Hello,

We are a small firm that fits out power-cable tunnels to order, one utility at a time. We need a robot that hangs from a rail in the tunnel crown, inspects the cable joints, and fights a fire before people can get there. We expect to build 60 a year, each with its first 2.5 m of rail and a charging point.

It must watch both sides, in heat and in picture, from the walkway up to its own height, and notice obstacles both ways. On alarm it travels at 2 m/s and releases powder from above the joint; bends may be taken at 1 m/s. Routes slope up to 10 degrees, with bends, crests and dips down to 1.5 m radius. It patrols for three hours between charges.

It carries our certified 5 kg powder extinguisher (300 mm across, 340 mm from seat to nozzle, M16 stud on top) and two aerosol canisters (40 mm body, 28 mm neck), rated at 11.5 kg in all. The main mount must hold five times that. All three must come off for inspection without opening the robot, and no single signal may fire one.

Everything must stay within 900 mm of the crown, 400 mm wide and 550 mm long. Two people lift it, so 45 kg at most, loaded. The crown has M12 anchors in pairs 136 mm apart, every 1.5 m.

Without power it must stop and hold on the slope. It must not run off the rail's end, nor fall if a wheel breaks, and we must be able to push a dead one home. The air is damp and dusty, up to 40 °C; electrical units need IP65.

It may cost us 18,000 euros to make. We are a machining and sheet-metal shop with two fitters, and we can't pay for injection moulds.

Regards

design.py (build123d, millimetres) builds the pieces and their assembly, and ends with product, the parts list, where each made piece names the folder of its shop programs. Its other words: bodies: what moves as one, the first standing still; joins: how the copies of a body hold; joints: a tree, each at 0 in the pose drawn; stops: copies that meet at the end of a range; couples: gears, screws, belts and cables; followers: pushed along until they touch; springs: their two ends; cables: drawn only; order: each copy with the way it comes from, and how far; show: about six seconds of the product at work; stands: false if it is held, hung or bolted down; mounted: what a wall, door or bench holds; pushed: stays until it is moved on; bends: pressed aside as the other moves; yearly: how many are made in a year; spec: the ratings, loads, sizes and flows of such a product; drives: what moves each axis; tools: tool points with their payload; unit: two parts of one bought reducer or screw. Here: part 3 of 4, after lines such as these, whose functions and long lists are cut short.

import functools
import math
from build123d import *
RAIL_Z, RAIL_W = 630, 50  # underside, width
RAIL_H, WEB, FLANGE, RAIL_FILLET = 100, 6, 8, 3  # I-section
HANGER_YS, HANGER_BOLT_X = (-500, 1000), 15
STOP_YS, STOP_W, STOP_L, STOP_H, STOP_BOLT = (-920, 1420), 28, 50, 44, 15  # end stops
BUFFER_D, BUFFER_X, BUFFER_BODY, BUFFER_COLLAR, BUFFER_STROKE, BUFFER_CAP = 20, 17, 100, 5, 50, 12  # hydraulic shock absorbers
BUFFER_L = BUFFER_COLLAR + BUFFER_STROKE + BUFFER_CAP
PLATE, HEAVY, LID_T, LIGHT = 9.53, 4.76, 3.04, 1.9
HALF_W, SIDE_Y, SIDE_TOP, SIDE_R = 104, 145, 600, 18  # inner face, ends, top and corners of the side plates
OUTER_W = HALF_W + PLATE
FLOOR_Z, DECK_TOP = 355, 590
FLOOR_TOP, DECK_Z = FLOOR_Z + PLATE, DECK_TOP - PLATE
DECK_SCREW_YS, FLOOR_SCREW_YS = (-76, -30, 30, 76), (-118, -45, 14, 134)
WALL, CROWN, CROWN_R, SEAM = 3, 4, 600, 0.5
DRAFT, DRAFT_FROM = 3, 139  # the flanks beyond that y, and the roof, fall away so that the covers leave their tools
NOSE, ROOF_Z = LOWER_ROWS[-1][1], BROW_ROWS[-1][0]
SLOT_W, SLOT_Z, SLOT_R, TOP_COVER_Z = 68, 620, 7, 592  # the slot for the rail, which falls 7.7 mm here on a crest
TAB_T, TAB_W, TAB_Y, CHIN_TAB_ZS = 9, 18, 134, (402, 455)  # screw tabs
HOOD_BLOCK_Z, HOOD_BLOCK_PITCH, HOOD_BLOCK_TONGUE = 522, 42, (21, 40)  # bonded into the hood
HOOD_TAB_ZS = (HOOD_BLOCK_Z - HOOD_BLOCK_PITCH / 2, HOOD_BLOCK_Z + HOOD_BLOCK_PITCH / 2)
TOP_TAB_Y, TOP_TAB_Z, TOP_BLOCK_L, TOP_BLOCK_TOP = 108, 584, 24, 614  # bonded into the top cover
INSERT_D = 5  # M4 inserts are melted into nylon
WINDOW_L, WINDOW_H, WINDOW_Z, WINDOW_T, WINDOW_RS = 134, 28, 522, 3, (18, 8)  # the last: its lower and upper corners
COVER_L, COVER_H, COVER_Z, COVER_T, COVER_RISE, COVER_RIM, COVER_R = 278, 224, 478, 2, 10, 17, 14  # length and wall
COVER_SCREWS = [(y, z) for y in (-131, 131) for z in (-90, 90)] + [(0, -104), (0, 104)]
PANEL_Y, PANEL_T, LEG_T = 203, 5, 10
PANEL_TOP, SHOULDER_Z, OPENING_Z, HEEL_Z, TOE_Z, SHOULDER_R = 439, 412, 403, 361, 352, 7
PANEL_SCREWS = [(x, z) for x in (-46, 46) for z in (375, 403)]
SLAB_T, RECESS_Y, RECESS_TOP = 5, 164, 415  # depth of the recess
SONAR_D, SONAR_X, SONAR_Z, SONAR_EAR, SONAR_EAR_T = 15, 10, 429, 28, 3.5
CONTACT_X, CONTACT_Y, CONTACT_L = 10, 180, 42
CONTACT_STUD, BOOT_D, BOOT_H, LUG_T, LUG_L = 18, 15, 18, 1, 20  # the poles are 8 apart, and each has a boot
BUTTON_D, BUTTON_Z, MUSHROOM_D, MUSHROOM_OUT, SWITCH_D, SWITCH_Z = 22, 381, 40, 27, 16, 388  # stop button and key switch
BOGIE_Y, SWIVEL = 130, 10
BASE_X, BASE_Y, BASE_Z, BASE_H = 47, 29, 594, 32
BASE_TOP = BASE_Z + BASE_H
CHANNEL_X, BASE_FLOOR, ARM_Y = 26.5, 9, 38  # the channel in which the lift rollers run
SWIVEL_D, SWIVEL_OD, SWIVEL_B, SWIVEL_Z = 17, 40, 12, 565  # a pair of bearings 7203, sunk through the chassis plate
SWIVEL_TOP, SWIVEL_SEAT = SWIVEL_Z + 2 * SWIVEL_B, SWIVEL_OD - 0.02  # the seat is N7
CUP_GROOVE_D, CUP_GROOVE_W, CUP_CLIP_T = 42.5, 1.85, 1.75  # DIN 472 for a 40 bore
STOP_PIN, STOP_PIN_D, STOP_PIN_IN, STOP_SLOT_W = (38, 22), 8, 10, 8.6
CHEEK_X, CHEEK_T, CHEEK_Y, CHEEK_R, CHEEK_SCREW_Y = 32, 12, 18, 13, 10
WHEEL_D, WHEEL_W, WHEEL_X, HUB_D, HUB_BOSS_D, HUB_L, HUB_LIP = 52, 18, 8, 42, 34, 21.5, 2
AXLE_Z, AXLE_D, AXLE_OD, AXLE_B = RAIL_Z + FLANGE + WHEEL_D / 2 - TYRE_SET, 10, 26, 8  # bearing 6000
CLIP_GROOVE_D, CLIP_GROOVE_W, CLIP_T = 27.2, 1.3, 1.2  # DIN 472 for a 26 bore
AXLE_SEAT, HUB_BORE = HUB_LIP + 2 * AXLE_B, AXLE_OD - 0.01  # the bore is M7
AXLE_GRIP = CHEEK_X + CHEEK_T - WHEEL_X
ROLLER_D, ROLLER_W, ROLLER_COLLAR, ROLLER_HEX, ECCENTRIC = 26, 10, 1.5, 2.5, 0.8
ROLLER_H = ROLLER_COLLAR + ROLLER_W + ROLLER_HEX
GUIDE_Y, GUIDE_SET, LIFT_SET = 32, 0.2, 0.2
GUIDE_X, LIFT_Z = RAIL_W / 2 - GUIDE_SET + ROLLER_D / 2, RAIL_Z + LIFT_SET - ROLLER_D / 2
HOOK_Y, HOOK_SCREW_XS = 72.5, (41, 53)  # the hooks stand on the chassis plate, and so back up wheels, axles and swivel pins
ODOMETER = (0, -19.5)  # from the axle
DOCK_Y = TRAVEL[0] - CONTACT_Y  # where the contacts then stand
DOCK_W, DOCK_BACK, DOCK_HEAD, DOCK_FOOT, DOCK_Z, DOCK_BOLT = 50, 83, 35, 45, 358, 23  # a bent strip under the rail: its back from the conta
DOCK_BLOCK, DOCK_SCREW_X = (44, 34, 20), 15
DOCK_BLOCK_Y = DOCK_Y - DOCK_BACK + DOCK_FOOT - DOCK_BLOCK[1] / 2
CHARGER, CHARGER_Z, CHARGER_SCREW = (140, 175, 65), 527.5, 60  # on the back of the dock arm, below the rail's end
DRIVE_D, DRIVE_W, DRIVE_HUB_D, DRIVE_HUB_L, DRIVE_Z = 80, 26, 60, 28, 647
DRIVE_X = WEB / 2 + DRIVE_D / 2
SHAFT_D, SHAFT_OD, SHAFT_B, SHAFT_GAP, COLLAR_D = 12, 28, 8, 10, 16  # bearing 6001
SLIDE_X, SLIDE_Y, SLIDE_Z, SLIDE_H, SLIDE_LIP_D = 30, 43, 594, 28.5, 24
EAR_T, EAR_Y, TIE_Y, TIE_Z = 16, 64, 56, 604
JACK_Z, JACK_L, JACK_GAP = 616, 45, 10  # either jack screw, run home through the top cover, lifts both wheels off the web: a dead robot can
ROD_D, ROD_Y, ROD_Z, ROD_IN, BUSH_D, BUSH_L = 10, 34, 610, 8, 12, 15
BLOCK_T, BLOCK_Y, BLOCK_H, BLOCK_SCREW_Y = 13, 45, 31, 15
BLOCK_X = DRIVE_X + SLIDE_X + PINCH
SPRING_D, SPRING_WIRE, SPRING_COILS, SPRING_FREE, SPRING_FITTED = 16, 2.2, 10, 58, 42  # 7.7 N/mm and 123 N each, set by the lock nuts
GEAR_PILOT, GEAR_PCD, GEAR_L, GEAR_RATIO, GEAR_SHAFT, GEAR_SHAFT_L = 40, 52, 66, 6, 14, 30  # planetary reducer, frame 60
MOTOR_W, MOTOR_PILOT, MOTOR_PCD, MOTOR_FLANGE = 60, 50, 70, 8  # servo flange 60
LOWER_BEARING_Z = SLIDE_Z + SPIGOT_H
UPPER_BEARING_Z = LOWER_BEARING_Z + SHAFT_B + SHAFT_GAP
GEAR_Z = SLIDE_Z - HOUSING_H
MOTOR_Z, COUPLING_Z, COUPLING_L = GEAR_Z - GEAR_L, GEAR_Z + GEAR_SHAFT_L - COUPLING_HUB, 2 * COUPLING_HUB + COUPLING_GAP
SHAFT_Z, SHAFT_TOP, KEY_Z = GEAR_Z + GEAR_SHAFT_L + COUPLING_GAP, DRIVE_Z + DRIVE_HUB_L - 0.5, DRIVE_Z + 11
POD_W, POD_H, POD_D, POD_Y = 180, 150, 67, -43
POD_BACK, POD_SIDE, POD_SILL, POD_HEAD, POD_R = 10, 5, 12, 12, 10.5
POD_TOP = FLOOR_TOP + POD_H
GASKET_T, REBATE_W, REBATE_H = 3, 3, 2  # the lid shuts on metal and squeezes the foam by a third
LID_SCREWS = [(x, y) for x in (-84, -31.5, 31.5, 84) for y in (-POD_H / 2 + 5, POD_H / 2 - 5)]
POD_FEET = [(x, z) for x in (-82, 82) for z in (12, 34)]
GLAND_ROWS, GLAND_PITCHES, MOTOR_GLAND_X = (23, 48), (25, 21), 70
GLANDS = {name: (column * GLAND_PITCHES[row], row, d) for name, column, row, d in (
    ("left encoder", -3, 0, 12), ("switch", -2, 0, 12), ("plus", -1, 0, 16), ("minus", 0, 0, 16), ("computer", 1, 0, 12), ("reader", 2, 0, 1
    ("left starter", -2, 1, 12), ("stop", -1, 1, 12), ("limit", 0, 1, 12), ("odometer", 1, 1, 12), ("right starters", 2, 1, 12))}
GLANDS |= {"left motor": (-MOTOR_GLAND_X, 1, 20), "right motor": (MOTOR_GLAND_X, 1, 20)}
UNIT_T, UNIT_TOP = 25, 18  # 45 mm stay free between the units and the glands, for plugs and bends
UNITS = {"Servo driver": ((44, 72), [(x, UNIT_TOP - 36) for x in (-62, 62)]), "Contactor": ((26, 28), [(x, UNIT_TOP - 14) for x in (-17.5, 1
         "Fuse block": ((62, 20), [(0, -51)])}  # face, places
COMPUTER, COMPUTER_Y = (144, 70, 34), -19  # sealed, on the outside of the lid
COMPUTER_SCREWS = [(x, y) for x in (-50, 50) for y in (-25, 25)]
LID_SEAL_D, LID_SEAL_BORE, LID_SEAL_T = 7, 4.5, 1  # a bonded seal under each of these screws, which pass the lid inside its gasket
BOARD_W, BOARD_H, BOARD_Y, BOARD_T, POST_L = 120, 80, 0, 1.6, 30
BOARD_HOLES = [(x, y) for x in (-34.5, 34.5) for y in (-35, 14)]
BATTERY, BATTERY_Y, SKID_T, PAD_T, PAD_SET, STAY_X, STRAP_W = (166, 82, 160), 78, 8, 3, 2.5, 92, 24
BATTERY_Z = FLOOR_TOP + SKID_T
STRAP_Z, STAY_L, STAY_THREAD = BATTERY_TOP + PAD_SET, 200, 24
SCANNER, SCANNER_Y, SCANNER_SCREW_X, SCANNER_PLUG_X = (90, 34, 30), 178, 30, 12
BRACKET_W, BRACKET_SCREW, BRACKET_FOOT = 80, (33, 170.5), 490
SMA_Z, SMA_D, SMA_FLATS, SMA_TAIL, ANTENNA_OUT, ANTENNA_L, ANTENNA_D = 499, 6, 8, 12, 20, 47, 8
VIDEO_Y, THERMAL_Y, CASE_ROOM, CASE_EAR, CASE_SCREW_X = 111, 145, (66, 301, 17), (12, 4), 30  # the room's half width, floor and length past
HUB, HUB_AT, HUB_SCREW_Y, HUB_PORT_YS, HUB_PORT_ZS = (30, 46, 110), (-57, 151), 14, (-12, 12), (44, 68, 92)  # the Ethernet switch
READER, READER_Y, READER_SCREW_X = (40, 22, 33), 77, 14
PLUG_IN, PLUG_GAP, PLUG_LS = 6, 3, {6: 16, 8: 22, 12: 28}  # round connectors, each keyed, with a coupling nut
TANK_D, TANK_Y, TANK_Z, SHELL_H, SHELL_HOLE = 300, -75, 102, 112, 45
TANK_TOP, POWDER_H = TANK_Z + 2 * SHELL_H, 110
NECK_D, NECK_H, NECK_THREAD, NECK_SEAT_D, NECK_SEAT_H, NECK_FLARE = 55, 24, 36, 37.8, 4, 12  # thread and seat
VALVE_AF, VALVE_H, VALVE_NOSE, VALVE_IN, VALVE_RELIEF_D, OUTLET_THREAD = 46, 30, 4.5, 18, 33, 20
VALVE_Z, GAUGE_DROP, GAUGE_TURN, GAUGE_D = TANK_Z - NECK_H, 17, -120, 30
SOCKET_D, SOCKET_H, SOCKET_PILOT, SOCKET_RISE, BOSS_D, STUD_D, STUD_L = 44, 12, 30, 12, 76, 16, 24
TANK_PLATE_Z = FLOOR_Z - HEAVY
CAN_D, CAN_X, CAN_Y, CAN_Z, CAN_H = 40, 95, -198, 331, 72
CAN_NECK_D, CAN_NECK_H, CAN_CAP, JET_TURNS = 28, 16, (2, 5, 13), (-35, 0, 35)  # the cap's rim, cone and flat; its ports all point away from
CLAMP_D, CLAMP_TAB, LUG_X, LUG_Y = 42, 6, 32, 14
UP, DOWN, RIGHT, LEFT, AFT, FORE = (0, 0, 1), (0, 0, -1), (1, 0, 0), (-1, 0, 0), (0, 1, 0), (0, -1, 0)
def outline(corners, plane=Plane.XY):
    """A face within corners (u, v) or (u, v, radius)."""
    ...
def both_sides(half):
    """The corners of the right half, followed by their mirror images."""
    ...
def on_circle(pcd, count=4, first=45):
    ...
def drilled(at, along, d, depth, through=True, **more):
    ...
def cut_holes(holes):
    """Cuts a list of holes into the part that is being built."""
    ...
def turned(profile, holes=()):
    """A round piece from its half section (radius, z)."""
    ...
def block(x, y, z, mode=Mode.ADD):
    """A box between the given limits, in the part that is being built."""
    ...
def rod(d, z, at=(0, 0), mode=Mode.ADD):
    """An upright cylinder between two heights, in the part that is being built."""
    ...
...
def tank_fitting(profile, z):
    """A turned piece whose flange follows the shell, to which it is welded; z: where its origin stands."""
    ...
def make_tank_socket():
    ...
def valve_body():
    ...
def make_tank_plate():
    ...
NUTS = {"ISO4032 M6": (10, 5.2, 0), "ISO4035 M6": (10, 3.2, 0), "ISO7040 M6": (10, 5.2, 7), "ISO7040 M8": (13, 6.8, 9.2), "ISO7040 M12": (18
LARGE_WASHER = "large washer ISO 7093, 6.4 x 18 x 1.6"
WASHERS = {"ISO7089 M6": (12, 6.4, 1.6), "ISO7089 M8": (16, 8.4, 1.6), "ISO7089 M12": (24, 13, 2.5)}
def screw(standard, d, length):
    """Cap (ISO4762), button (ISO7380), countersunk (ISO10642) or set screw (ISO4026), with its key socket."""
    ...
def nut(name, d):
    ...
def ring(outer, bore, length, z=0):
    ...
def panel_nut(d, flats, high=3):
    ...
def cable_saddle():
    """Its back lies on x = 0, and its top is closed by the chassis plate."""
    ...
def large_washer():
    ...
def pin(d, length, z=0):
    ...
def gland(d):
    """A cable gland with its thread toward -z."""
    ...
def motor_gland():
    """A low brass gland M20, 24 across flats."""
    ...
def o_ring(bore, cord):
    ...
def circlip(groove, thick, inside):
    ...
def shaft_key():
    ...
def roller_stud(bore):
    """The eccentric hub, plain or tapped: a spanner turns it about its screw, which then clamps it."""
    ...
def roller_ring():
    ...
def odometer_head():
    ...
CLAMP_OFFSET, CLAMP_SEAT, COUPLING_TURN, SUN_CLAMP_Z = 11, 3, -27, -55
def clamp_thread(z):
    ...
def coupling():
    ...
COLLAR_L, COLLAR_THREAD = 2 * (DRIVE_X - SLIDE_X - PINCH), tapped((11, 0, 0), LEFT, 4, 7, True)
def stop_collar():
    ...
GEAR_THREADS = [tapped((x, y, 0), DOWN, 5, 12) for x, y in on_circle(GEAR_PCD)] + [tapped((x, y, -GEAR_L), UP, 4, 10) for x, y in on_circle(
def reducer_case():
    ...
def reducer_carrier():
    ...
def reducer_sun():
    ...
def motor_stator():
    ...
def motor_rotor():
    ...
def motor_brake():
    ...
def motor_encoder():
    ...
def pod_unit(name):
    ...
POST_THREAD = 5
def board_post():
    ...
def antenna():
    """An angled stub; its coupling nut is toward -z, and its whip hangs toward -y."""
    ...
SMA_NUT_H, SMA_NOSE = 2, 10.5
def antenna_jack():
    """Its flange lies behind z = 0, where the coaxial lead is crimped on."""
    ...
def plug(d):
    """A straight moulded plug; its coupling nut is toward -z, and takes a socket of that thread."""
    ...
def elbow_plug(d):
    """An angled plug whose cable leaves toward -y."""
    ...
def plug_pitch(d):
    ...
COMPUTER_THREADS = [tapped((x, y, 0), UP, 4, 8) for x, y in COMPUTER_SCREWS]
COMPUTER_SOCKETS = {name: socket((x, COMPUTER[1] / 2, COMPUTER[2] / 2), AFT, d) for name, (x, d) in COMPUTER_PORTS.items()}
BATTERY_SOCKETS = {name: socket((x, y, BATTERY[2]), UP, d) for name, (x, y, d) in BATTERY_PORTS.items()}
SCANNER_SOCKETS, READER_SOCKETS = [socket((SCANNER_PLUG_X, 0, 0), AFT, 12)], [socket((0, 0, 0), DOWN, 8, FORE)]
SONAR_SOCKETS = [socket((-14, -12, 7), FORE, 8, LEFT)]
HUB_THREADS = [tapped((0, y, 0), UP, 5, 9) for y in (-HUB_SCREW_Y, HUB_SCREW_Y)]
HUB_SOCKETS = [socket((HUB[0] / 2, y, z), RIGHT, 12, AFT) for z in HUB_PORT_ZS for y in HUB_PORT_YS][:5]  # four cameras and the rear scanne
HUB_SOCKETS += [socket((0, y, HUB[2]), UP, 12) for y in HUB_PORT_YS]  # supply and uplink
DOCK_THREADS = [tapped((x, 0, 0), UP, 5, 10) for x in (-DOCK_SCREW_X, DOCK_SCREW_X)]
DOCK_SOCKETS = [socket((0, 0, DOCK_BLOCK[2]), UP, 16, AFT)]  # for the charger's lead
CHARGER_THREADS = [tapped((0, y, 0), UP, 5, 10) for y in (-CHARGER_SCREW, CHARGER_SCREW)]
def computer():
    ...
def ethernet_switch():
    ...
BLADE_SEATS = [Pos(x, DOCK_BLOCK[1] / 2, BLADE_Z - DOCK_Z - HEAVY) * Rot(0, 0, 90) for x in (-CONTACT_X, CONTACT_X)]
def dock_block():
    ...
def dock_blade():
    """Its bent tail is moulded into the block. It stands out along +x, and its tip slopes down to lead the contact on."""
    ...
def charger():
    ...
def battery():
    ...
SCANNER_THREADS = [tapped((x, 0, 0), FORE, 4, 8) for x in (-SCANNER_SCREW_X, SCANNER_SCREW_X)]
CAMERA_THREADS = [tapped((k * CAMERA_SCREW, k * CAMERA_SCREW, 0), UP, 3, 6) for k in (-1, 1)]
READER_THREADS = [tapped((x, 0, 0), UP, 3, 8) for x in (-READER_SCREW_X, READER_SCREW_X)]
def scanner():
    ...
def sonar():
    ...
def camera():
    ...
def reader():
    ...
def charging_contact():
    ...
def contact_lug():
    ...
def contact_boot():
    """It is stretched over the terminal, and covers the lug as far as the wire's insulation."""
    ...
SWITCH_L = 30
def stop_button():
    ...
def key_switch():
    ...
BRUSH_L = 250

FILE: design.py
def rail_brush():
    with BuildPart() as part:
        block((SLOT_W / 2, SLOT_W / 2 + 12), (-BRUSH_L / 2, BRUSH_L / 2), (0, 4))
        block((WEB / 2 + 1, SLOT_W / 2), (-BRUSH_L / 2, BRUSH_L / 2), (1, 3))
    return part.part


def buffer():
    r, deep = BUFFER_D / 2, BUFFER_STROKE + 25
    return turned([(0, -BUFFER_BODY), (r, -BUFFER_BODY), (r, 0), (r + 3, 0), (r + 3, BUFFER_COLLAR), (3.03, BUFFER_COLLAR), (3.03, -10), (6.03, -10), (6.03, -deep), (0, -deep)])


def buffer_plunger():
    """Run out, where the unit's own spring holds its piston against the rod's guide."""
    return turned([(0, -20), (6, -20), (6, -10), (3, -10), (3, BUFFER_L - BUFFER_CAP), (9, BUFFER_L - BUFFER_CAP), (9, BUFFER_L, 2), (0, BUFFER_L)])


def aerosol_casing():
    shoulder = CAN_NECK_H + 0.2
    return turned([(0, -0.2), (CAN_NECK_D / 2, -0.2), (CAN_NECK_D / 2, shoulder), (CAN_D / 2, shoulder), (CAN_D / 2, CAN_H - 16, 30), (CAN_D / 2 - 4, CAN_H, 3), (0, CAN_H)])


def aerosol_outlet():
    """A shallow black cone with a boss in its middle; the ports lie toward +x."""
    rim, cone, flat = CAN_CAP
    r, low = CLAMP_D / 2, -rim - cone
    port = Plane(((r + flat) / 2, 0, -rim - cone / 2), z_dir=(-cone, 0, r - flat))
    with BuildPart() as part:
        revolve(outline([(0, -0.2), (r, -0.2), (r, -rim), (flat, low), (4, low), (4, low - 2, 1.5), (0, low - 2)], Plane.XZ), Axis.Z)
        cut_holes([drilled(p.origin, p.z_dir, 4, 3) for p in (Plane(Rot(0, 0, turn) * port.offset(-0.5).location) for turn in JET_TURNS)])
    return part.part


def powder():
    inside = head_corners(LIGHT + 0.02)[:-1]
    return turned([*inside, (inside[-1][0], POWDER_H), (0, POWDER_H)])


GAUGE_FACE = 19


def gauge_case():
    return turned([(0, -8), (5, -8), (5, 0), (7, 0), (7, 6), (GAUGE_D / 2, 6), (GAUGE_D / 2, GAUGE_FACE, 1), (GAUGE_D / 2 - 3.5, GAUGE_FACE),
                   (GAUGE_D / 2 - 3.5, GAUGE_FACE - 1), (GAUGE_D / 2 - 2.5, GAUGE_FACE - 1), (GAUGE_D / 2 - 2.5, GAUGE_FACE - 2), (0, GAUGE_FACE - 2)])


def gauge_dial():
    with BuildPart() as part:
        rod(GAUGE_D - 5, (GAUGE_FACE - 2, GAUGE_FACE - 1))
        rod(4, (GAUGE_FACE - 1, GAUGE_FACE - 0.3))
        block((-0.5, 0.5), (0, 10), (GAUGE_FACE - 1, GAUGE_FACE - 0.5))
    return part.part


def charging_valve():
    with BuildPart() as part:
        rod(10, (-8, 0))
        hexagon(14, (0, 5))
        rod(9, (5, 16))
    return part.part


HEAD_L, HEAD_THREAD_L, BULB = 42, 14, (-32, -12)


def release_bulb():
    """Its tips sit in the cups of the sealing cap and of the frame's screw."""
    low, high = BULB
    return turned([(0, low - 2), (1.2, low - 2), (1.2, low + 0.5), (2.5, low + 2), (2.5, high - 2), (1.2, high - 0.5), (1.2, high + 1), (0, high + 1)])


def release_head():
    """A sprinkler frame whose glass bulb holds the sealing cap, with the electric starter that bursts the bulb."""
    with BuildPart() as part:
        rod(OUTLET_THREAD, (0, HEAD_THREAD_L))
        hexagon(24, (-6, 0))
        rod(13, (BULB[1], -6))
        extrude(outline(both_sides([(13, -6), (13, -26, 10), (3, -37)]), Plane.XZ), 2, both=True)
        extrude(outline(both_sides([(10, BULB[1]), (10, -25, 8), (3, BULB[0])]), Plane.XZ), 3, both=True, mode=Mode.SUBTRACT)
        revolve(outline([(0, BULB[0]), (3.5, BULB[0] - 1), (3.5, 1.5 - HEAD_L), (10, 1.5 - HEAD_L), (10, -HEAD_L), (0, -HEAD_L)], Plane.XZ), Axis.Z)
        block((-4, 4), (-12, -3.5), (-17, -6))
        rod(11, (-10, HEAD_THREAD_L), mode=Mode.SUBTRACT)
        add(release_bulb(), mode=Mode.SUBTRACT)
    return part.part


# ---------------------------------------------------------------- where every copy stands

def facing(at, way, x=None):
    """A place at that point whose z axis points that way."""
    return Location(Plane(at, x_dir=x, z_dir=way))


def within(frames, *places):
    return [frame * place for frame in frames for place in places]


def heights(*zs):
    return [Pos(0, 0, z) for z in zs]


TURNS = [Rot(0, 0, 0), Rot(0, 0, 180)]  # right and left, or front and rear
BOGIES = within(TURNS, Pos(0, -BOGIE_Y, 0))
CHEEKS = within(BOGIES, *TURNS)
WHEELS = within(CHEEKS, facing((WHEEL_X, 0, AXLE_Z), RIGHT, AFT))
GUIDES = within(CHEEKS, *[Pos(GUIDE_X, s * GUIDE_Y, BASE_TOP) * Rot(0, 0, -90 * s) for s in (1, -1)])
LIFTS = within(CHEEKS, facing((CHANNEL_X, 0, LIFT_Z), LEFT, AFT))
DRIVES = within(TURNS, Pos(DRIVE_X, 0, 0))
GEARS, MOTORS = within(DRIVES, Pos(0, 0, GEAR_Z)), within(DRIVES, Pos(0, 0, MOTOR_Z))
POD = facing((0, POD_Y, FLOOR_TOP + POD_H / 2), FORE, RIGHT)
TANK, VALVE = Pos(0, TANK_Y, 0), Pos(0, TANK_Y, VALVE_Z) * Rot(0, 0, GAUGE_TURN - 90)
PORTS, PORT_SEAL, HEAD_SEAL = [VALVE * facing(port["at"], [-v for v in port["along"]], LEFT) for port in VALVE_PORTS], 1, 1.5
GAUGE, FILLER = within(PORTS, Pos(0, 0, PORT_SEAL))
HEAD = Pos(0, TANK_Y, VALVE_Z - VALVE_H - VALVE_NOSE - HEAD_SEAL)
JET_BEARING = math.degrees(math.atan2(CAN_Y - TANK_Y, CAN_X))
CANS = [Pos(CAN_X, CAN_Y, CAN_Z) * Rot(0, 0, JET_BEARING), Pos(-CAN_X, CAN_Y, CAN_Z) * Rot(0, 0, 180 - JET_BEARING)]
EAR_OUT, TIE_FROM, TIE_L = DRIVE_X - SLIDE_X + EAR_T, 38, 120
STOP_BUTTON, KEY_SWITCH = TURNS[1] * facing((0, -PANEL_Y, BUTTON_Z), FORE, RIGHT), TURNS[1] * switch_seat().location
CONTACTS = [facing((s * CONTACT_X, -CONTACT_Y, RECESS_TOP), UP, (s, 0, 0)) for s in (1, -1)]
PACK, LID = Pos(0, BATTERY_Y, BATTERY_Z), POD * Pos(0, 0, POD_D)
BOARD_Z = POD_BACK + POST_L


def gland_place(name):
    x, row, _ = GLANDS[name]
    return Pos(x, POD_Y - GLAND_ROWS[row], POD_TOP)


def glands(size):
    return [gland_place(name) for name, (_, _, d) in GLANDS.items() if d == size]


PIECES, PLACES, SHAPES, SPREAD = {}, {}, {}, {}


def enter(name, entry, shape, places, bodies):
    """Lists a piece; its copies are shared evenly among the bodies, in order."""
    PIECES[name], SHAPES[name], PLACES[name], SPREAD[name] = entry, shape, places, bodies


def made(name, maker, material, finish, places, bodies=("chassis",), **more):
    enter(name, dict(folder=maker.__name__[5:], material=material, finish=finish, **more), maker, places, bodies)


def bought(name, sold_as, shape, places, bodies=("chassis",), **more):
    enter(name, dict(bought=sold_as, **more), shape, places, bodies)


def screws(name, standard, d, length, places, bodies=("chassis",), **more):
    bought(name, f"{standard} M{d}x{length}", lambda: screw(standard, d, length), places, bodies, **more)


def nuts(name, sold_as, d, places, bodies=("chassis",)):
    bought(name, sold_as, lambda: nut(sold_as, d), places, bodies)


def washers(name, sold_as, places, bodies=("chassis",)):
    bought(name, sold_as, lambda: ring(*WASHERS[sold_as]), places, bodies)

def bearings(name, sold_as, bore, outer, width, places, inner_bodies, outer_bodies, shoulder=5.1, **more):
    race = bore + shoulder
    inner, shell = (dict(more, grams=more["grams"] * share) if "grams" in more else more for share in (0.3, 0.7))
    bought(f"{name} inner ring", sold_as, lambda: ring(race, bore, width), places, inner_bodies, **inner)
    bought(f"{name} outer ring", sold_as, lambda: ring(outer, race + 0.06, width), places, outer_bodies, **shell)


def thread(male, d, pitch, start, end):
    return {"male": male, "d": d, "pitch": pitch, "from": list(start), "to": list(end)}


def threads_of(holes):
    return [thread(False, h["tap"], h["pitch"], h["at"], [a + b * h["tap_depth"] for a, b in zip(h["at"], h["along"])]) for h in holes]


def socket_threads(sockets):
    return [thread(True, s["d"], s["pitch"], s["at"], [a + b * (PLUG_GAP + PLUG_IN) for a, b in zip(s["at"], s["way"])]) for s in sockets]


def seats(units, sockets):
    """Where the plugs of these sockets stand."""
    return within(units, *[facing(s["at"], s["way"], s["key"]) * Pos(0, 0, PLUG_GAP) for s in sockets])


def plugs(name, sold_as, shape, d, places, grams, finish="black plastic", bodies=("chassis",)):
    bought(name, sold_as, functools.partial(shape, d), places, bodies, finish=finish, grams=grams, threads=[thread(False, d, plug_pitch(d), (0, 0, 0), (0, 0, PLUG_IN))])


ALU, SHEET_ALU, STEEL, STAINLESS, ALLOY_STEEL = "aluminium 6061-T6", "aluminium 5052-H32", "mild steel S235", "stainless steel 303", "alloy steel 42CrMo4"
SKIN, NYLON = "PC-ABS V0", "PA12"  # the nylon is a flame-retardant powder
BLACK, SILVER, GREY, DARK, RED = "#17181a paint", "#c4c5cc paint", "#8f9193 paint", "#2e3032 paint", "#d81c22 paint"
RAIL, BOGIE, SLIDE = ("rail",), ("front bogie", "rear bogie"), ("right slide", "left slide")
WHEEL, GUIDE, LIFT = ([f"{name} {k + 1}" for k in range(len(places))] for name, places in (("load wheel", WHEELS), ("guide roller", GUIDES), ("lift roller", LIFTS)))
PLUNGER = [f"buffer {k + 1}" for k in range(2 * len(STOP_YS))]
DRIVE, ROTOR = ("right drive wheel", "left drive wheel"), ("right rotor", "left rotor")
CAP, BUTTON, FLAT, GRUB = "ISO4762", "ISO7380", "ISO10642", "ISO4026"

# Rail
STOPS = [Pos(0, y, AXLE_Z) * Rot(0, turn, 0) * Rot(180 * (y > 0), 0, 0) * Pos(WEB / 2, 0, 0) for y in STOP_YS for turn in (0, 180)]
HANGER_BOLTS = [(x, y) for y in HANGER_YS for x in (-HANGER_BOLT_X, HANGER_BOLT_X)]
made("Rail", make_rail, "aluminium 6063-T6", "aluminium", heights(RAIL_Z), RAIL)
made("Rail hanger", make_rail_hanger, STEEL, "zinc steel", [Pos(0, y, RAIL_Z + RAIL_H) for y in HANGER_YS], RAIL)
screws("Hanger bolt", CAP, 6, 22, [Pos(x, y, RAIL_Z + RAIL_H + HEAVY) for x, y in HANGER_BOLTS], RAIL)
nuts("Hanger nut", "ISO7040 M6", 6, [facing((x, y, RAIL_Z + RAIL_H - FLANGE), DOWN, AFT) for x, y in HANGER_BOLTS], RAIL)
made("End stop", make_end_stop, ALU, "aluminium", STOPS, RAIL)
screws("End stop bolt", CAP, 6, 70, [facing((WEB / 2 + STOP_W, y, AXLE_Z + z), RIGHT) for y in STOP_YS for z in (-STOP_BOLT, STOP_BOLT)], RAIL)
nuts("End stop nut", "ISO7040 M6", 6, [facing((-WEB / 2 - STOP_W, y, AXLE_Z + z), LEFT) for y in STOP_YS for z in (-STOP_BOLT, STOP_BOLT)], RAIL)
ABSORBER, BUFFERS = "hydraulic shock absorber M20 x 1.5, stroke 50, 60 J, with polyurethane cap", within(STOPS, facing(STOP_HOLES[-1]["at"], AFT))
bought("Buffer", ABSORBER, buffer, BUFFERS, RAIL, finish="blackened steel", grams=170, threads=[thread(True, BUFFER_D, 1.5, (0, 0, 0), (0, 0, -BUFFER_BODY))])
bought("Buffer plunger", ABSORBER, buffer_plunger, BUFFERS, PLUNGER, finish="steel", grams=25)
bought("Position tag", "on-metal RFID tag 10 x 3", lambda: pin(TAG_D, TAG_T), [Pos(0, y, RAIL_Z) for y in TAG_YS], RAIL, finish="black plastic", grams=0.5)
bought("Limit magnet", "MAGNET 6x3", lambda: pin(MAGNET_D, TAG_T), [Pos(0, y, RAIL_Z) for y in MAGNET_YS], RAIL)

# Dock
DOCK, DOCK_CONTACT = Pos(0, DOCK_Y - DOCK_BACK, RAIL_Z) * Rot(0, 0, 90), "two-pole charging contact block with sprung blades and M16 socket, 29.2 V 20 A"
made("Dock arm", make_dock_arm, STEEL, "zinc steel", [DOCK], RAIL)
screws("Dock bolt", CAP, 6, 22, [facing((x, DOCK_Y - DOCK_BACK + DOCK_BOLT, RAIL_Z - HEAVY), DOWN) for x in (-HANGER_BOLT_X, HANGER_BOLT_X)], RAIL)
nuts("Dock nut", "ISO7040 M6", 6, [facing((x, DOCK_Y - DOCK_BACK + DOCK_BOLT, RAIL_Z + FLANGE), UP, AFT) for x in (-HANGER_BOLT_X, HANGER_BOLT_X)], RAIL)
bought("Dock block", DOCK_CONTACT, dock_block, [Pos(0, DOCK_BLOCK_Y, DOCK_Z + HEAVY)], RAIL, finish="black plastic", grams=60,
       threads=threads_of(DOCK_THREADS) + socket_threads(DOCK_SOCKETS))
bought("Dock blade", DOCK_CONTACT, dock_blade, within(PLACES["Dock block"], *BLADE_SEATS), RAIL, finish="nickel", material="phosphor bronze", grams=4, flexible=True)
screws("Dock screw", CAP, 5, 12, [facing((x, DOCK_BLOCK_Y, DOCK_Z), DOWN) for x in (-DOCK_SCREW_X, DOCK_SCREW_X)], RAIL)
plugs("Dock plug", "angled power plug M16, 16 A", elbow_plug, 16, seats(PLACES["Dock block"], DOCK_SOCKETS), 35, bodies=RAIL)
bought("Charger", "sealed LiFePO4 charger 230 V to 29.2 V 10 A, without fan, with moulded leads, for 40 C, IP65", charger,
       [facing((0, DOCK_Y - DOCK_BACK - HEAVY / 2, CHARGER_Z), FORE, RIGHT)], RAIL, finish="dark grey paint", grams=1900, threads=threads_of(CHARGER_THREADS))
screws("Charger screw", CAP, 5, 12, [facing((0, DOCK_Y - DOCK_BACK + HEAVY / 2, CHARGER_Z + z), AFT) for z in (-CHARGER_SCREW, CHARGER_SCREW)], RAIL)

# Bogies
ROLLER = "track roller 26 x 10 with 3 mm polyurethane tread, on an eccentric hub"
made("Bogie base", make_bogie_base, ALU, "aluminium", within(BOGIES, Pos(0, 0, BASE_Z)), BOGIE)
made("Bogie cheek", make_bogie_cheek, ALU, "aluminium", within(CHEEKS, facing((CHEEK_X, 0, BASE_TOP), RIGHT, AFT)), BOGIE)
screws("Cheek screw", CAP, 5, 35, within(BOGIES, *[facing((x, y, BASE_Z + CHEEK_WELL_H), DOWN) for x, y in CHEEK_SCREWS]), BOGIE)
made("Catch hook", make_catch_hook, STEEL, "zinc steel", within(TURNS, *[facing((0, y + PLATE / 2, DECK_TOP), FORE, RIGHT) for y in (-HOOK_Y, HOOK_Y)]))
screws("Hook screw", CAP, 5, 20, within(TURNS, *[facing((x, y, DECK_Z), DOWN) for y in (-HOOK_Y, HOOK_Y) for x in HOOK_SCREW_XS]))
bought("Stop pin", "slotted spring pin ISO 8752, 8 x 24, 8.6 across before fitting", lambda: ring(STOP_PIN_D, 5, 24),
       within(BOGIES, facing((*STOP_PIN, BASE_Z + STOP_PIN_IN), DOWN)), BOGIE, finish="steel", material="stainless steel 301", grams=5)
made("Swivel housing", make_swivel_housing, ALU, "aluminium", within(BOGIES, Pos(0, 0, SWIVEL_Z)))
screws("Swivel housing screw", CAP, 4, 14, within(PLACES["Swivel housing"], *[facing(hole["at"], DOWN) for hole in CUP_HOLES]))
bearings("Swivel bearing", "sealed angular-contact ball bearing 7203, 17 x 40 x 12", SWIVEL_D, SWIVEL_OD, SWIVEL_B,
         within(BOGIES, *heights(SWIVEL_Z + SWIVEL_B, SWIVEL_Z)), BOGIE, ("chassis",), shoulder=9, finish="steel", material="bearing steel 100Cr6", grams=65)
bought("Swivel circlip", "internal circlip DIN 472, 40 x 1.75", functools.partial(circlip, CUP_GROOVE_D, CUP_CLIP_T, 34), within(BOGIES, Pos(0, 0, SWIVEL_Z - CUP_CLIP_T - 0.05)),
       finish="blackened steel", material="spring steel", grams=5, flexible=True)
made("Swivel pin", make_swivel_pin, ALLOY_STEEL, "zinc steel", within(BOGIES, facing((0, 0, BASE_Z + BASE_FLOOR), DOWN)), BOGIE)
made("Swivel spacer", make_swivel_spacer, STAINLESS, "stainless steel", within(BOGIES, Pos(0, 0, SWIVEL_TOP)), BOGIE)
washers("Swivel washer", "ISO7089 M12", within(BOGIES, facing((0, 0, SWIVEL_Z), DOWN)), BOGIE)
nuts("Swivel nut", "ISO7040 M12", 12, within(BOGIES, facing((0, 0, SWIVEL_Z - WASHERS["ISO7089 M12"][2]), DOWN)), BOGIE)
made("Load wheel hub", make_load_wheel_hub, ALU, "aluminium", WHEELS, WHEEL)
made("Load wheel tyre", make_load_wheel_tyre, "TPU", "#c8862a rubber", WHEELS, WHEEL)
bearings("Wheel bearing", "BEARING 6000", AXLE_D, AXLE_OD, AXLE_B, within(WHEELS, *heights(HUB_LIP, HUB_LIP + AXLE_B)), BOGIE, WHEEL)
bought("Wheel circlip", "internal circlip DIN 472, 26 x 1.2", functools.partial(circlip, CLIP_GROOVE_D, CLIP_T, 22), within(WHEELS, Pos(0, 0, AXLE_SEAT + 0.05)), WHEEL,
       finish="blackened steel", material="spring steel", grams=2, flexible=True)
made("Wheel axle", make_wheel_axle, ALLOY_STEEL, "zinc steel", within(WHEELS, Pos(0, 0, HUB_LIP)), BOGIE)
made("Axle spacer", make_axle_spacer, STAINLESS, "stainless steel", within(WHEELS, Pos(0, 0, AXLE_SEAT)), BOGIE)
washers("Axle washer", "ISO7089 M8", within(WHEELS, Pos(0, 0, AXLE_GRIP)), BOGIE)
nuts("Axle nut", "ISO7040 M8", 8, within(WHEELS, Pos(0, 0, AXLE_GRIP + 1.6)), BOGIE)
for name, sold_as, bore, places, bodies in (("Guide roller", f"{ROLLER} for M6", 6.1, GUIDES, GUIDE), ("Lift roller", f"{ROLLER} tapped M6", 6, LIFTS, LIFT)):
    bought(f"{name} stud", sold_as, functools.partial(roller_stud, bore), places, BOGIE, finish="steel", material="steel C45", grams=9)
    bought(f"{name} ring", sold_as, roller_ring, places, bodies, finish="#c8862a rubber", material="TPU", grams=18)
PIECES["Lift roller stud"]["threads"] = [thread(False, 6, 1, (ECCENTRIC, 0, 0), (ECCENTRIC, 0, ROLLER_H))]
screws("Guide roller screw", CAP, 6, 25, within(GUIDES, Pos(ECCENTRIC, 0, ROLLER_H)), BOGIE)
screws("Lift roller screw", CAP, 6, 30, within(LIFTS, facing((ECCENTRIC, 0, CHANNEL_X - BASE_X), DOWN)), BOGIE)
bought("Odometer ring", "magnetic encoder ring 44 x 34 x 3, 1000 pulses", lambda: ring(44, HUB_BOSS_D + 0.04, 3), [WHEELS[0] * Pos(0, 0, WHEEL_W + 0.3)], WHEEL[:1],
       finish="black plastic", grams=7)
# The release board pulls the head's two outputs up to 5 V
bought("Odometer head", "magnetic read head M8 x 1, 24 V, quadrature, NPN open-collector outputs without pull-ups", odometer_head,
       [WHEELS[0] * Pos(*ODOMETER, AXLE_GRIP)], BOGIE[:1], finish="steel", grams=12, threads=[thread(True, 8, 1, (0, 0, 0), (0, 0, -CHEEK_T))])

# Drive units
REDUCER, SERVO = "planetary reducer 6:1, frame 60, 20 N m", "brushless servo motor 24 V 200 W 3000 rpm 0.64 N m, with 1.3 N m spring-applied brake of 7 W and 17-bit encoder, IP65"
made("Pinch slide", make_pinch_slide, ALU, "aluminium", within(DRIVES, Pos(0, 0, SLIDE_Z)), SLIDE, threads=threads_of(SLIDE_HOLES[-2:]))
bought("Slide bush", "polymer plain bush 10 x 12 x 15", lambda: ring(BUSH_D, ROD_D + 0.06, BUSH_L, -BUSH_L),
       within(DRIVES, *[facing((s * SLIDE_X, y, ROD_Z), (s, 0, 0)) for s in (1, -1) for y in (-ROD_Y, ROD_Y)]), SLIDE, finish="#d9c47a plastic", material="acetal (POM)",
       grams=1)
bought("Guide rod", "hardened and ground shaft 10 h6 x 180", lambda: pin(ROD_D, 2 * (BLOCK_X + ROD_IN), -BLOCK_X - ROD_IN),
       [facing((0, y, ROD_Z), RIGHT) for y in (-ROD_Y, ROD_Y)], finish="steel", material="hardened shaft steel", grams=110)
bought("Stop collar", "shaft collar 10 x 22 x 8", stop_collar, [facing((0, y, ROD_Z), RIGHT, UP) for y in (-ROD_Y, ROD_Y)], finish="blackened steel",
       material="steel C45", grams=18, threads=threads_of([COLLAR_THREAD]))
screws("Collar set screw", GRUB, 4, 6, [Pos(0, y, ROD_Z + ROD_D / 2 + 6) for y in (-ROD_Y, ROD_Y)])
made("Rod block", make_rod_block, ALU, "aluminium", within(TURNS, facing((BLOCK_X + BLOCK_T, 0, DECK_TOP), LEFT, FORE)))
screws("Rod block screw", CAP, 5, 40, within(TURNS, *[Pos(BLOCK_X + BLOCK_T / 2, y, DECK_TOP + BLOCK_H) for y in (-BLOCK_SCREW_Y, BLOCK_SCREW_Y)]))
bought("Tie rod", f"ROD M6x{TIE_L}", lambda: pin(6, TIE_L, -TIE_L), within(TURNS, facing((TIE_FROM, -TIE_Y, TIE_Z), RIGHT)), SLIDE)
nuts("Tie rod jam nut", "ISO4032 M6", 6, within(TURNS, facing((EAR_OUT, -TIE_Y, TIE_Z), RIGHT)), SLIDE)
made("Pinch spring", make_pinch_spring, "stainless steel 304", "stainless steel", within(TURNS, facing((-EAR_OUT, -TIE_Y, TIE_Z), LEFT)), SLIDE)
bought("Spring washer", LARGE_WASHER, large_washer, within(TURNS, facing((-EAR_OUT - SPRING_FITTED, -TIE_Y, TIE_Z), LEFT)), SLIDE, finish="steel",
       material="stainless steel 304", grams=3)
nuts("Spring nut", "ISO7040 M6", 6, within(TURNS, facing((-EAR_OUT - SPRING_FITTED - 1.6, -TIE_Y, TIE_Z), LEFT)), SLIDE)
bought("Jack screw", f"socket cap screw M6 x {JACK_L}, threaded to the head, with a locking patch", lambda: screw(CAP, 6, JACK_L),
       within(TURNS, facing((SLIDE_X - DRIVE_X + JACK_GAP + JACK_L, -TIE_Y, JACK_Z), RIGHT)), SLIDE, finish="steel", material="bolt steel 23MnB4", grams=11,
       threads=[thread(True, 6, 1, (0, 0, 0), (0, 0, -JACK_L))])
bearings("Shaft bearing", "BEARING 6001", SHAFT_D, SHAFT_OD, SHAFT_B, within(DRIVES, *heights(LOWER_BEARING_Z, UPPER_BEARING_Z)), DRIVE, SLIDE)
made("Inner bearing spacer", make_inner_bearing_spacer, STAINLESS, "stainless steel", within(DRIVES, Pos(0, 0, LOWER_BEARING_Z + SHAFT_B)), DRIVE)
made("Outer bearing spacer", make_outer_bearing_spacer, ALU, "aluminium", PLACES["Inner bearing spacer"], SLIDE)
made("Drive shaft", make_drive_shaft, ALLOY_STEEL, "zinc steel", within(DRIVES, Pos(0, 0, SHAFT_Z)), DRIVE)
made("Wheel spacer", make_wheel_spacer, STAINLESS, "stainless steel", within(DRIVES, Pos(0, 0, UPPER_BEARING_Z + SHAFT_B)), DRIVE)
bought("Shaft key", "parallel key DIN 6885 A 4 x 4 x 18", shaft_key, PLACES["Drive shaft"], DRIVE, finish="steel", material="steel C45", grams=2)
made("Drive wheel hub", make_drive_wheel_hub, ALU, "aluminium", within(DRIVES, Pos(0, 0, DRIVE_Z)), DRIVE)
made("Drive wheel tyre", make_drive_wheel_tyre, "TPU", "#c8862a rubber", within(DRIVES, Pos(0, 0, DRIVE_Z + (DRIVE_HUB_L - DRIVE_W) / 2)), DRIVE)
bought("End washer", "end washer 5.3 x 20 x 2", lambda: ring(20, 5.3, 2), within(DRIVES, Pos(0, 0, DRIVE_Z + DRIVE_HUB_L)), DRIVE, finish="steel",
       material="stainless steel 304", grams=5)
screws("End screw", CAP, 5, 12, within(DRIVES, Pos(0, 0, DRIVE_Z + DRIVE_HUB_L + 2)), DRIVE)
bought("Coupling", "clamping jaw coupling 30 x 35, bores 12 and 14, 12.5 N m", coupling, within(DRIVES, Pos(0, 0, COUPLING_Z) * Rot(0, 0, COUPLING_TURN)), DRIVE,
       finish="aluminium", material=ALU, grams=50,
       threads=threads_of(map(clamp_thread, CLAMP_SCREW_ZS)))
screws("Coupling screw", CAP, 4, 10, within(PLACES["Coupling"], *[facing((CLAMP_SEAT, CLAMP_OFFSET, z), RIGHT) for z in CLAMP_SCREW_ZS]), DRIVE)
made("Coupling housing", make_coupling_housing, ALU, "aluminium", GEARS, SLIDE)
screws("Reducer screw", CAP, 5, 90, within(DRIVES, *[Pos(x, y, SLIDE_Z + SLIDE_H - HEAD_WELL_H) for x, y in on_circle(GEAR_PCD)]), SLIDE)
bought("Reducer case", REDUCER, reducer_case, GEARS, SLIDE, finish="steel", grams=620, threads=threads_of(GEAR_THREADS))
bought("Reducer carrier", REDUCER, reducer_carrier, GEARS, DRIVE, finish="steel", grams=220)
bought("Reducer sun", REDUCER, reducer_sun, GEARS, ROTOR, finish="steel", grams=60, threads=threads_of([clamp_thread(SUN_CLAMP_Z)]))
screws("Sun clamp screw", CAP, 4, 10, within(GEARS, facing((CLAMP_SEAT, CLAMP_OFFSET, SUN_CLAMP_Z), RIGHT)), ROTOR)
bought("Motor stator", SERVO, motor_stator, MOTORS, SLIDE, finish="black paint", grams=640)
bought("Motor rotor", SERVO, motor_rotor, MOTORS, ROTOR, finish="steel", grams=260)
bought("Motor brake", SERVO, motor_brake, MOTORS, SLIDE, finish="dark grey paint", grams=380)
bought("Motor encoder", SERVO, motor_encoder, MOTORS, SLIDE, finish="black plastic", grams=70)
screws("Motor screw", CAP, 4, 16, within(MOTORS, *[facing((x, y, -MOTOR_FLANGE), DOWN) for x, y in on_circle(MOTOR_PCD)]), SLIDE)

# Frame
made("Chassis plate", make_chassis_plate, ALU, "aluminium", heights(DECK_Z))
made("Floor plate", make_floor_plate, ALU, BLACK, heights(FLOOR_Z))
made("Side plate", make_side_plate, ALU, BLACK, within(TURNS, facing((HALF_W, 0, FLOOR_TOP), RIGHT, AFT)))
screws("Chassis screw", FLAT, 5, 20, within(TURNS, *[facing((OUTER_W, y, DECK_Z + PLATE / 2), RIGHT) for y in DECK_SCREW_YS]))
bought("Cable saddle", "self-adhesive cable saddle 22 x 28 x 12", cable_saddle, [Pos(0, 18, DECK_Z) * turn * Pos(HALF_W, 0, 0) for turn in TURNS], finish="white plastic",
       material="PA6", grams=2)
screws("Floor screw", CAP, 5, 20, within(TURNS, *[facing((HALF_W + PLATE / 2, y, FLOOR_Z), DOWN) for y in FLOOR_SCREW_YS]))

# Covers
made("Hood", make_hood, SKIN, SILVER, TURNS)
made("Hood block", make_hood_block, NYLON, "#2e3032 plastic", within(TURNS, *[Pos(0, -TAB_Y, HOOD_BLOCK_Z) * Rot(0, turn, 0) * Pos(HALF_W, 0, 0) for turn in (0, 180)]))
made("Window", make_window, "PC", "#0c0c12 plastic", TURNS)  # smoked, clear to infrared
made("Front chin", make_front_chin, NYLON, DARK, TURNS[:1])
made("Rear chin", make_rear_chin, NYLON, DARK, TURNS[1:])
made("Top cover", make_top_cover, SKIN, SILVER, TURNS)
made("Top cover block", make_top_cover_block, NYLON, "#2e3032 plastic", within(TURNS, *[Pos(0, y, 0) for y in (-TOP_TAB_Y, TOP_TAB_Y)]))
made("Side cover", make_side_cover, SKIN, GREY, within(TURNS, facing((OUTER_W, 0, COVER_Z), RIGHT, AFT)))
made("Sensor panel", make_sensor_panel, ALU, "#c9cad2 paint", within(TURNS, facing((0, -PANEL_Y, OPENING_Z), FORE, RIGHT)))
for name, spots in (("Hood", [(s, -TAB_Y, z) for s in (1, -1) for z in HOOD_TAB_ZS]), ("Chin", [(s, -TAB_Y, z) for s in (1, -1) for z in CHIN_TAB_ZS]),
                    ("Top cover", [(1, y, TOP_TAB_Z) for y in (-TOP_TAB_Y, TOP_TAB_Y)])):
    bought(f"{name} insert", "INSERT M4x6", lambda: ring(INSERT_D, 4, 6, -6), within(TURNS, *[facing((s * HALF_W, y, z), (s, 0, 0)) for s, y, z in spots]))
    screws(f"{name} screw", FLAT, 4, 16, within(TURNS, *[facing((s * OUTER_W, y, z), (s, 0, 0)) for s, y, z in spots]))
screws("Side cover screw", BUTTON, 4, 10, within(PLACES["Side cover"], *[Pos(x, y, COVER_T) for x, y in COVER_SCREWS]))
screws("Panel screw", CAP, 3, 10, within(TURNS, *[facing((x, SLAB_T - PANEL_Y, z), AFT) for x, z in PANEL_SCREWS]))
bought("Rail brush", f"self-adhesive strip brush {BRUSH_L} x 30", rail_brush, within(TURNS, Pos(0, 0, ROOF_Z) * Rot(0, DRAFT, 0)), finish="black plastic", material="PA6", grams=17)

# Sensors, switches and supply
made("Scanner bracket", make_scanner_bracket, SHEET_ALU, "aluminium", within(TURNS, Pos(0, -SCANNER_Y, DECK_Z) * Rot(0, 0, 90)))
screws("Bracket screw", CAP, 4, 10, within(TURNS, *[facing((s * BRACKET_SCREW[0], -BRACKET_SCREW[1], DECK_Z - LIGHT), DOWN) for s in (1, -1)]))
bought("Range scanner", "solid-state laser range scanner with video camera, 5 W, supplied over Ethernet, IP65", scanner, within(TURNS, Pos(0, -SCANNER_Y, WINDOW_Z)),
       finish="black plastic", grams=150, threads=threads_of(SCANNER_THREADS) + socket_threads(SCANNER_SOCKETS))
screws("Scanner screw", CAP, 4, 8, within(TURNS, *[facing((x, LIGHT - SCANNER_Y, WINDOW_Z), AFT) for x in (-SCANNER_SCREW_X, SCANNER_SCREW_X)]))
bought("Ultrasonic sensor", "two-head ultrasonic range sensor 24 V (10 to 30 V) 0.3 W, RS-485, with M8 socket, IP67", sonar,
       within(TURNS, facing((0, SLAB_T - PANEL_Y, SONAR_Z), AFT, RIGHT)), finish="#e4e4e8 plastic", grams=20, threads=socket_threads(SONAR_SOCKETS))
bought("Sensor insert", "INSERT M3x4", lambda: ring(4, 3, 4, -4), within(PLACES["Ultrasonic sensor"], *[Pos(x, 0, 0) for x in (-SONAR_EAR, SONAR_EAR)]))
screws("Sensor screw", CAP, 3, 8, within(PLACES["Sensor insert"], Pos(0, 0, SONAR_EAR_T)))
made("Camera housing", make_camera_housing, NYLON, DARK, heights(0))
screws("Housing screw", CAP, 4, 12, [facing((x, y, FLOOR_Z - CASE_EAR[1]), DOWN) for x, y in CASE_SCREWS])
for name, sold_as, y in (("Thermal camera", "thermal camera module 384 x 288 with 95 degree lens, 2 W, supplied over Ethernet by its moulded lead, IP66", THERMAL_Y),
                         ("Video camera", "video camera module with 95 degree lens and LED lamp, 4 W, supplied over Ethernet by its moulded lead, IP66", VIDEO_Y)):
    bought(name, sold_as, camera, [camera_place(side, y) for side in (1, -1)], finish="black paint", grams=80, threads=threads_of(CAMERA_THREADS))
screws("Camera screw", CAP, 3, 8, within(PLACES["Thermal camera"] + PLACES["Video camera"], *[facing((*h["at"][:2], -WALL), DOWN) for h in CAMERA_THREADS]))
bought("Ethernet switch", "six-port M12 Ethernet switch 24 V 2 W, five ports powered to IEEE 802.3af by its own converter, 30 W in all, IP67", ethernet_switch,
       [Pos(*HUB_AT, FLOOR_TOP)], finish="dark grey paint", grams=300, threads=threads_of(HUB_THREADS) + socket_threads(HUB_SOCKETS))
screws("Switch screw", FLAT, 5, 16, [facing((HUB_AT[0], HUB_AT[1] + y, FLOOR_Z), DOWN) for y in (-HUB_SCREW_Y, HUB_SCREW_Y)])
JACKS = within(TURNS, facing((0, LIGHT - SCANNER_Y, SMA_Z), FORE, RIGHT))
bought("Antenna jack", "SMA bulkhead jack on a 3 mm coaxial lead", antenna_jack, JACKS, finish="brass", material="brass C360", grams=4,
       threads=[thread(True, SMA_D, plug_pitch(SMA_D), (0, 0, 0), (0, 0, SMA_NOSE))])
bought("Antenna nut", "panel nut for an SMA jack, 8 across flats", functools.partial(panel_nut, SMA_D, SMA_FLATS, SMA_NUT_H), within(JACKS, Pos(0, 0, LIGHT)), finish="brass",
       material="brass C360", grams=0.5, threads=[thread(False, SMA_D, plug_pitch(SMA_D), (0, 0, 0), (0, 0, SMA_NUT_H))])
bought("Antenna", "angled screw-on stub antenna 2.4 and 5 GHz, SMA", antenna, within(JACKS, Pos(0, 0, SMA_NOSE - PLUG_IN)), finish="black plastic", grams=8,
       threads=[thread(False, SMA_D, plug_pitch(SMA_D), (0, 0, 0), (0, 0, PLUG_IN))])
for name, sold_as, y in (("Limit switch", "bistable magnetic limit switch, two break contacts and a signal contact, 24 V 1.5 A", -READER_Y),
                         ("Tag reader", "RFID tag reader 24 V 1 W, RS-485", READER_Y)):
    bought(name, sold_as, reader, [Pos(0, y, DECK_TOP)], finish="#d8b020 plastic", grams=45, threads=threads_of(READER_THREADS) + socket_threads(READER_SOCKETS))
screws("Reader screw", CAP, 3, 16, [facing((x, y, DECK_Z), DOWN) for y in (-READER_Y, READER_Y) for x in (-READER_SCREW_X, READER_SCREW_X)])
# The lug is locked between two nuts, so that the joint does not rest on the nylon
LUG_Z = WALL + WASHERS["ISO7089 M6"][2] + NUTS["ISO4035 M6"][1]
bought("Charging contact", "sprung charging contact 14 x 42, M6 stud, 20 A", charging_contact, CONTACTS, finish="nickel", material="brass C360", grams=30,
       threads=[thread(True, 6, 1, (0, 0, 0), (0, 0, CONTACT_STUD))])
washers("Contact washer", "ISO7089 M6", within(CONTACTS, Pos(0, 0, WALL)))
nuts("Contact nut", "ISO4035 M6", 6, within(CONTACTS, Pos(0, 0, WALL + WASHERS["ISO7089 M6"][2])))
bought("Contact lug", "crimp ring lug M6, 2.5 mm2", contact_lug, within(CONTACTS, Pos(0, 0, LUG_Z)), finish="nickel", material="copper", grams=2)
nuts("Lug nut", "ISO7040 M6", 6, within(CONTACTS, Pos(0, 0, LUG_Z + LUG_T)))
bought("Contact boot", "silicone terminal boot for an M6 stud", contact_boot, within(CONTACTS, Pos(0, 0, WALL)), finish="black rubber", material="silicone", grams=2)

for name, sold_as, shape, place, d, flats, finish, grams in (
        ("Stop button", "emergency stop button 22 mm with 40 mm mushroom, two break contacts, 24 V 3 A", stop_button, STOP_BUTTON, BUTTON_D, 27, "red plastic", (45, 6)),
        ("Key switch", "key switch 16 mm, off - run - armed, two poles, 24 V 3 A", key_switch, KEY_SWITCH, SWITCH_D, 19, "chrome", (35, 3))):
    bought(name, sold_as, shape, [place], finish=finish, grams=grams[0], threads=[thread(True, d, 1, (0, 0, 0), (0, 0, -SWITCH_L))])
    bought(f"{name} nut", f"panel nut M{d} x 1, {flats} across flats", functools.partial(panel_nut, d, flats), [place * facing((0, 0, -SLAB_T), DOWN, RIGHT)],
           finish="nickel", material="brass C360", grams=grams[1], threads=[thread(False, d, 1, (0, 0, 0), (0, 0, 3))])
# With the side covers off, the plugs out and both bolts drawn from below, the strap comes away and the pack slides out to the right by its handle
made("Battery pad", make_battery_pad, "acetal (POM)", "black plastic", [Pos(0, BATTERY_Y, FLOOR_TOP)])
made("Battery frame", make_battery_frame, SHEET_ALU, "aluminium", [PACK])
screws("Frame screw", CAP, 4, 20, within([PACK], *[Pos(x, y, HEAVY) for x, y in TRAY_SCREWS]))
bought("Battery", "LiFePO4 battery pack 25.6 V 15 Ah, 45 A continuous, with handle, protection board, thermistor, remote on-off input, charge switch, CAN and 50 A fuse, "
       "sealed to IP65", battery, [PACK], finish="#24508c plastic", grams=3900, threads=socket_threads(BATTERY_SOCKETS.values()))
made("Battery strap", make_battery_strap, ALU, "aluminium", [Pos(0, BATTERY_Y, STRAP_Z)])
made("Strap pad", make_strap_pad, "rubber EPDM", "black rubber", [Pos(0, BATTERY_Y, STRAP_Z - PAD_T)])
bought("Battery stay", f"long socket cap screw M6 x {STAY_L}, with {STAY_THREAD} of thread", lambda: screw(CAP, 6, STAY_L),
       [facing((x, BATTERY_Y, FLOOR_Z), DOWN) for x in (-STAY_X, STAY_X)], finish="steel", material="bolt steel 23MnB4", grams=46,
       threads=[thread(True, 6, 1, (0, 0, STAY_THREAD - STAY_L), (0, 0, -STAY_L))])
ON_PACK = dict(zip(BATTERY_SOCKETS, seats([PACK], BATTERY_SOCKETS.values())))
plugs("Supply plug", "angled single-pole power plug M16, 50 A, for 6 mm2", elbow_plug, 16, [ON_PACK["plus"]], 35, "red plastic")
plugs("Return plug", "angled single-pole power plug M16, 50 A, for 6 mm2, keyed for minus", elbow_plug, 16, [ON_PACK["minus"]], 35)
plugs("Charge plug", "angled power plug M16, 16 A, keyed otherwise", elbow_plug, 16, [ON_PACK["charge"]], 35)
plugs("Key plug", "moulded plug M8, two poles", plug, 8, [ON_PACK["key"]], 6)
plugs("Limit plug", "moulded plug M8, six poles", plug, 8, seats(PLACES["Limit switch"], READER_SOCKETS), 6)
plugs("Reader plug", "angled moulded plug M8, four poles", elbow_plug, 8, seats(PLACES["Tag reader"], READER_SOCKETS), 6)
plugs("Sonar plug", "angled moulded plug M8, four poles", elbow_plug, 8, seats(PLACES["Ultrasonic sensor"], SONAR_SOCKETS), 6)
plugs("Scanner plug", "moulded plug M12, X-coded", plug, 12, seats(PLACES["Range scanner"], SCANNER_SOCKETS), 14)
ON_HUB = seats(PLACES["Ethernet switch"], HUB_SOCKETS)
plugs("Switch plug", "moulded plug M12, X-coded", plug, 12, ON_HUB[:5] + ON_HUB[6:], 14)
plugs("Switch supply plug", "moulded plug M12, A-coded, two poles", plug, 12, ON_HUB[5:6], 14)

# Pod
made("Pod", make_pod, ALU, "aluminium", [POD])
made("Pod gasket", make_pod_gasket, "foam", "black rubber", [POD * Pos(0, 0, POD_D - REBATE_H)])
made("Pod lid", make_pod_lid, SHEET_ALU, "aluminium", [LID])
screws("Lid screw", CAP, 4, 10, [POD * Pos(x, y, POD_D + LID_T) for x, y in LID_SCREWS])
screws("Pod screw", FLAT, 5, 16, [facing((x, POD_Y - z, FLOOR_Z), DOWN) for x, z in POD_FEET])
for name, sold_as, grams, finish in (("Servo driver", "servo driver 24 V, 20 A continuous, 36 A peak, with two safe-torque-off inputs, brake request contact and screw terminals, CAN", 130, "black paint"),
                                     ("Contactor", "DC contactor 24 V coil, 60 A", 60, "black plastic"),
                                     ("Fuse block", "five-way block with blade fuses of 25, 25, 5, 3 and 3 A on two feeds, and a return bar, 60 A", 50, "black plastic")):
    bought(name, sold_as, functools.partial(pod_unit, name), [POD * Pos(x, y, POD_BACK) for x, y in UNITS[name][1]], finish=finish, grams=grams)
screws("Unit screw", BUTTON, 3, 30, [POD * Pos(x, y, POD_BACK + UNIT_T) for x, y in UNIT_SCREWS])  # low heads, clear of the pins under the board
bought("Board post", "hexagon spacer M3 x 30, male-female", board_post, [POD * Pos(x, y + BOARD_Y, POD_BACK) for x, y in BOARD_HOLES], finish="brass",
       material="brass C360", grams=6,
       threads=[thread(True, 3, 0.5, (0, 0, 0), (0, 0, -POST_THREAD)), thread(False, 3, 0.5, (0, 0, POST_L), (0, 0, POST_L - 8))])
made("Release board", make_release_board, "FR4", "green", [POD * Pos(0, BOARD_Y, BOARD_Z)])
screws("Board screw", CAP, 3, 8, [POD * Pos(x, y + BOARD_Y, BOARD_Z + BOARD_T) for x, y in BOARD_HOLES])
bought("Motor gland", "brass cable gland M20 x 1.5 for cables of 10 to 14 mm", motor_gland, glands(20), finish="nickel", material="brass C360", grams=35,
       threads=[thread(True, 20, 1.5, (0, 0, 0), (0, 0, -8))])
bought("Large gland", "GLAND M16", lambda: gland(16), glands(16))
bought("Small gland", "GLAND M12", lambda: gland(12), glands(12))
bought("Computer", "sealed embedded computer 24 V 12 W, IP67, with Wi-Fi radio for two antennas, two CAN ports, three RS-485 ports with 24 V, one powered and one plain Ethernet port",
       computer, [LID * Pos(0, COMPUTER_Y, LID_T)], finish="dark grey paint", grams=400, threads=threads_of(COMPUTER_THREADS) + socket_threads(COMPUTER_SOCKETS.values()))
bought("Lid seal", "self-centring bonded seal for M4, 4.5 x 7 x 1, stainless steel with NBR lip", lambda: ring(LID_SEAL_D, LID_SEAL_BORE, LID_SEAL_T),
       [LID * facing((x, y + COMPUTER_Y, 0), DOWN) for x, y in COMPUTER_SCREWS], finish="stainless steel", material="stainless steel 304", grams=0.2)
screws("Computer screw", CAP, 4, 10, within(PLACES["Lid seal"], Pos(0, 0, LID_SEAL_T)))
ON_COMPUTER = dict(zip(COMPUTER_SOCKETS, seats(PLACES["Computer"], COMPUTER_SOCKETS.values())))
plugs("Computer plug", "moulded plug M12, X-coded", plug, 12, [ON_COMPUTER["uplink"], ON_COMPUTER["front scanner"]], 14)
plugs("Pod plug", "field-wired plug M12, A-coded, eight poles", plug, 12, [ON_COMPUTER["pod"]], 14)
plugs("Sensor plug", "moulded plug M8, four poles", plug, 8, [ON_COMPUTER["front sonar"], ON_COMPUTER["rear sonar"]], 6)
plugs("Bus plug", "moulded plug M8, three poles", plug, 8, [ON_COMPUTER["battery"], ON_PACK["bus"]], 6)
plugs("Antenna plug", "SMA plug on a 3 mm coaxial lead", plug, SMA_D, [ON_COMPUTER["front antenna"], ON_COMPUTER["rear antenna"]], 4, "brass")

# Extinguishers
AEROSOL = "aerosol fire extinguisher 40 x 75, 50 g, with insulated casing, cooled outlet and side ports, electric start 24 V 0.5 A"
EXTINGUISHER = "certified hanging ABC powder extinguisher, 5 kg at 12 bar, proof tested at 21 bar, with M16 stud, gauge, 93 C bulb and electric starter 24 V 0.5 A"
PORT_THREAD = thread(True, 10, 1, (0, 0, 0), (0, 0, -8))
made("Tank plate", make_tank_plate, STEEL, BLACK, [TANK * Pos(0, 0, TANK_PLATE_Z)])
made("Tank socket", make_tank_socket, STEEL, BLACK, [TANK * Pos(0, 0, TANK_PLATE_Z - SOCKET_H)],
     threads=[thread(False, STUD_D, 2, (0, 0, 0), (0, 0, SOCKET_H + SOCKET_RISE))])
screws("Tank plate screw", BUTTON, 8, 14, [facing((x, y, TANK_PLATE_Z), DOWN) for x, y in TANK_BOLTS], finish="blackened steel")
screws("Tank lock screw", GRUB, 5, 14, [facing((0, TANK_Y + STUD_D / 2 + 14, TANK_PLATE_Z - SOCKET_H + LOCK_Z), AFT)])
for name, shape, places, material, finish, grams in (
        ("Tank shell", tank_shell, [TANK * Pos(0, 0, TANK_Z)], "structural steel S355", RED, 3600),
        ("Tank boss", functools.partial(tank_fitting, BOSS_PROFILE, TANK_TOP), [TANK * Pos(0, 0, TANK_TOP)], STEEL, RED, 350),
        ("Tank neck", functools.partial(tank_fitting, NECK_PROFILE, VALVE_Z), [TANK * Pos(0, 0, VALVE_Z)], STEEL, RED, 300),
        ("Powder charge", powder, [TANK * Pos(0, 0, TANK_Z)], "dry powder", "#ece6cf paint", 5000),
        ("Valve body", valve_body, [VALVE], "brass C360", "nickel", 480),
        ("Valve O-ring", lambda: o_ring(VALVE_RELIEF_D, 3), [VALVE * Pos(0, 0, NECK_SEAT_H / 2)], "rubber NBR", "black rubber", 1),
        ("Port seal", lambda: ring(13.5, 10.2, PORT_SEAL), PORTS, "copper", "copper", 0.5),
        ("Head seal", lambda: ring(24, 20.2, HEAD_SEAL), [HEAD], "copper", "copper", 1.7),
        ("Charging valve", charging_valve, [FILLER], "brass C360", "nickel", 14),
        ("Gauge case", gauge_case, [GAUGE], "brass C360", "chrome", 28),
        ("Gauge dial", gauge_dial, [GAUGE], SHEET_ALU, "white paint", 2),
        ("Release head", release_head, [HEAD], "brass CW617N", "chrome", 75),
        ("Release bulb", release_bulb, [HEAD], "glass", "#3f7f4a plastic", 1)):
    bought(name, EXTINGUISHER, shape, places, finish=finish, material=material, grams=grams)
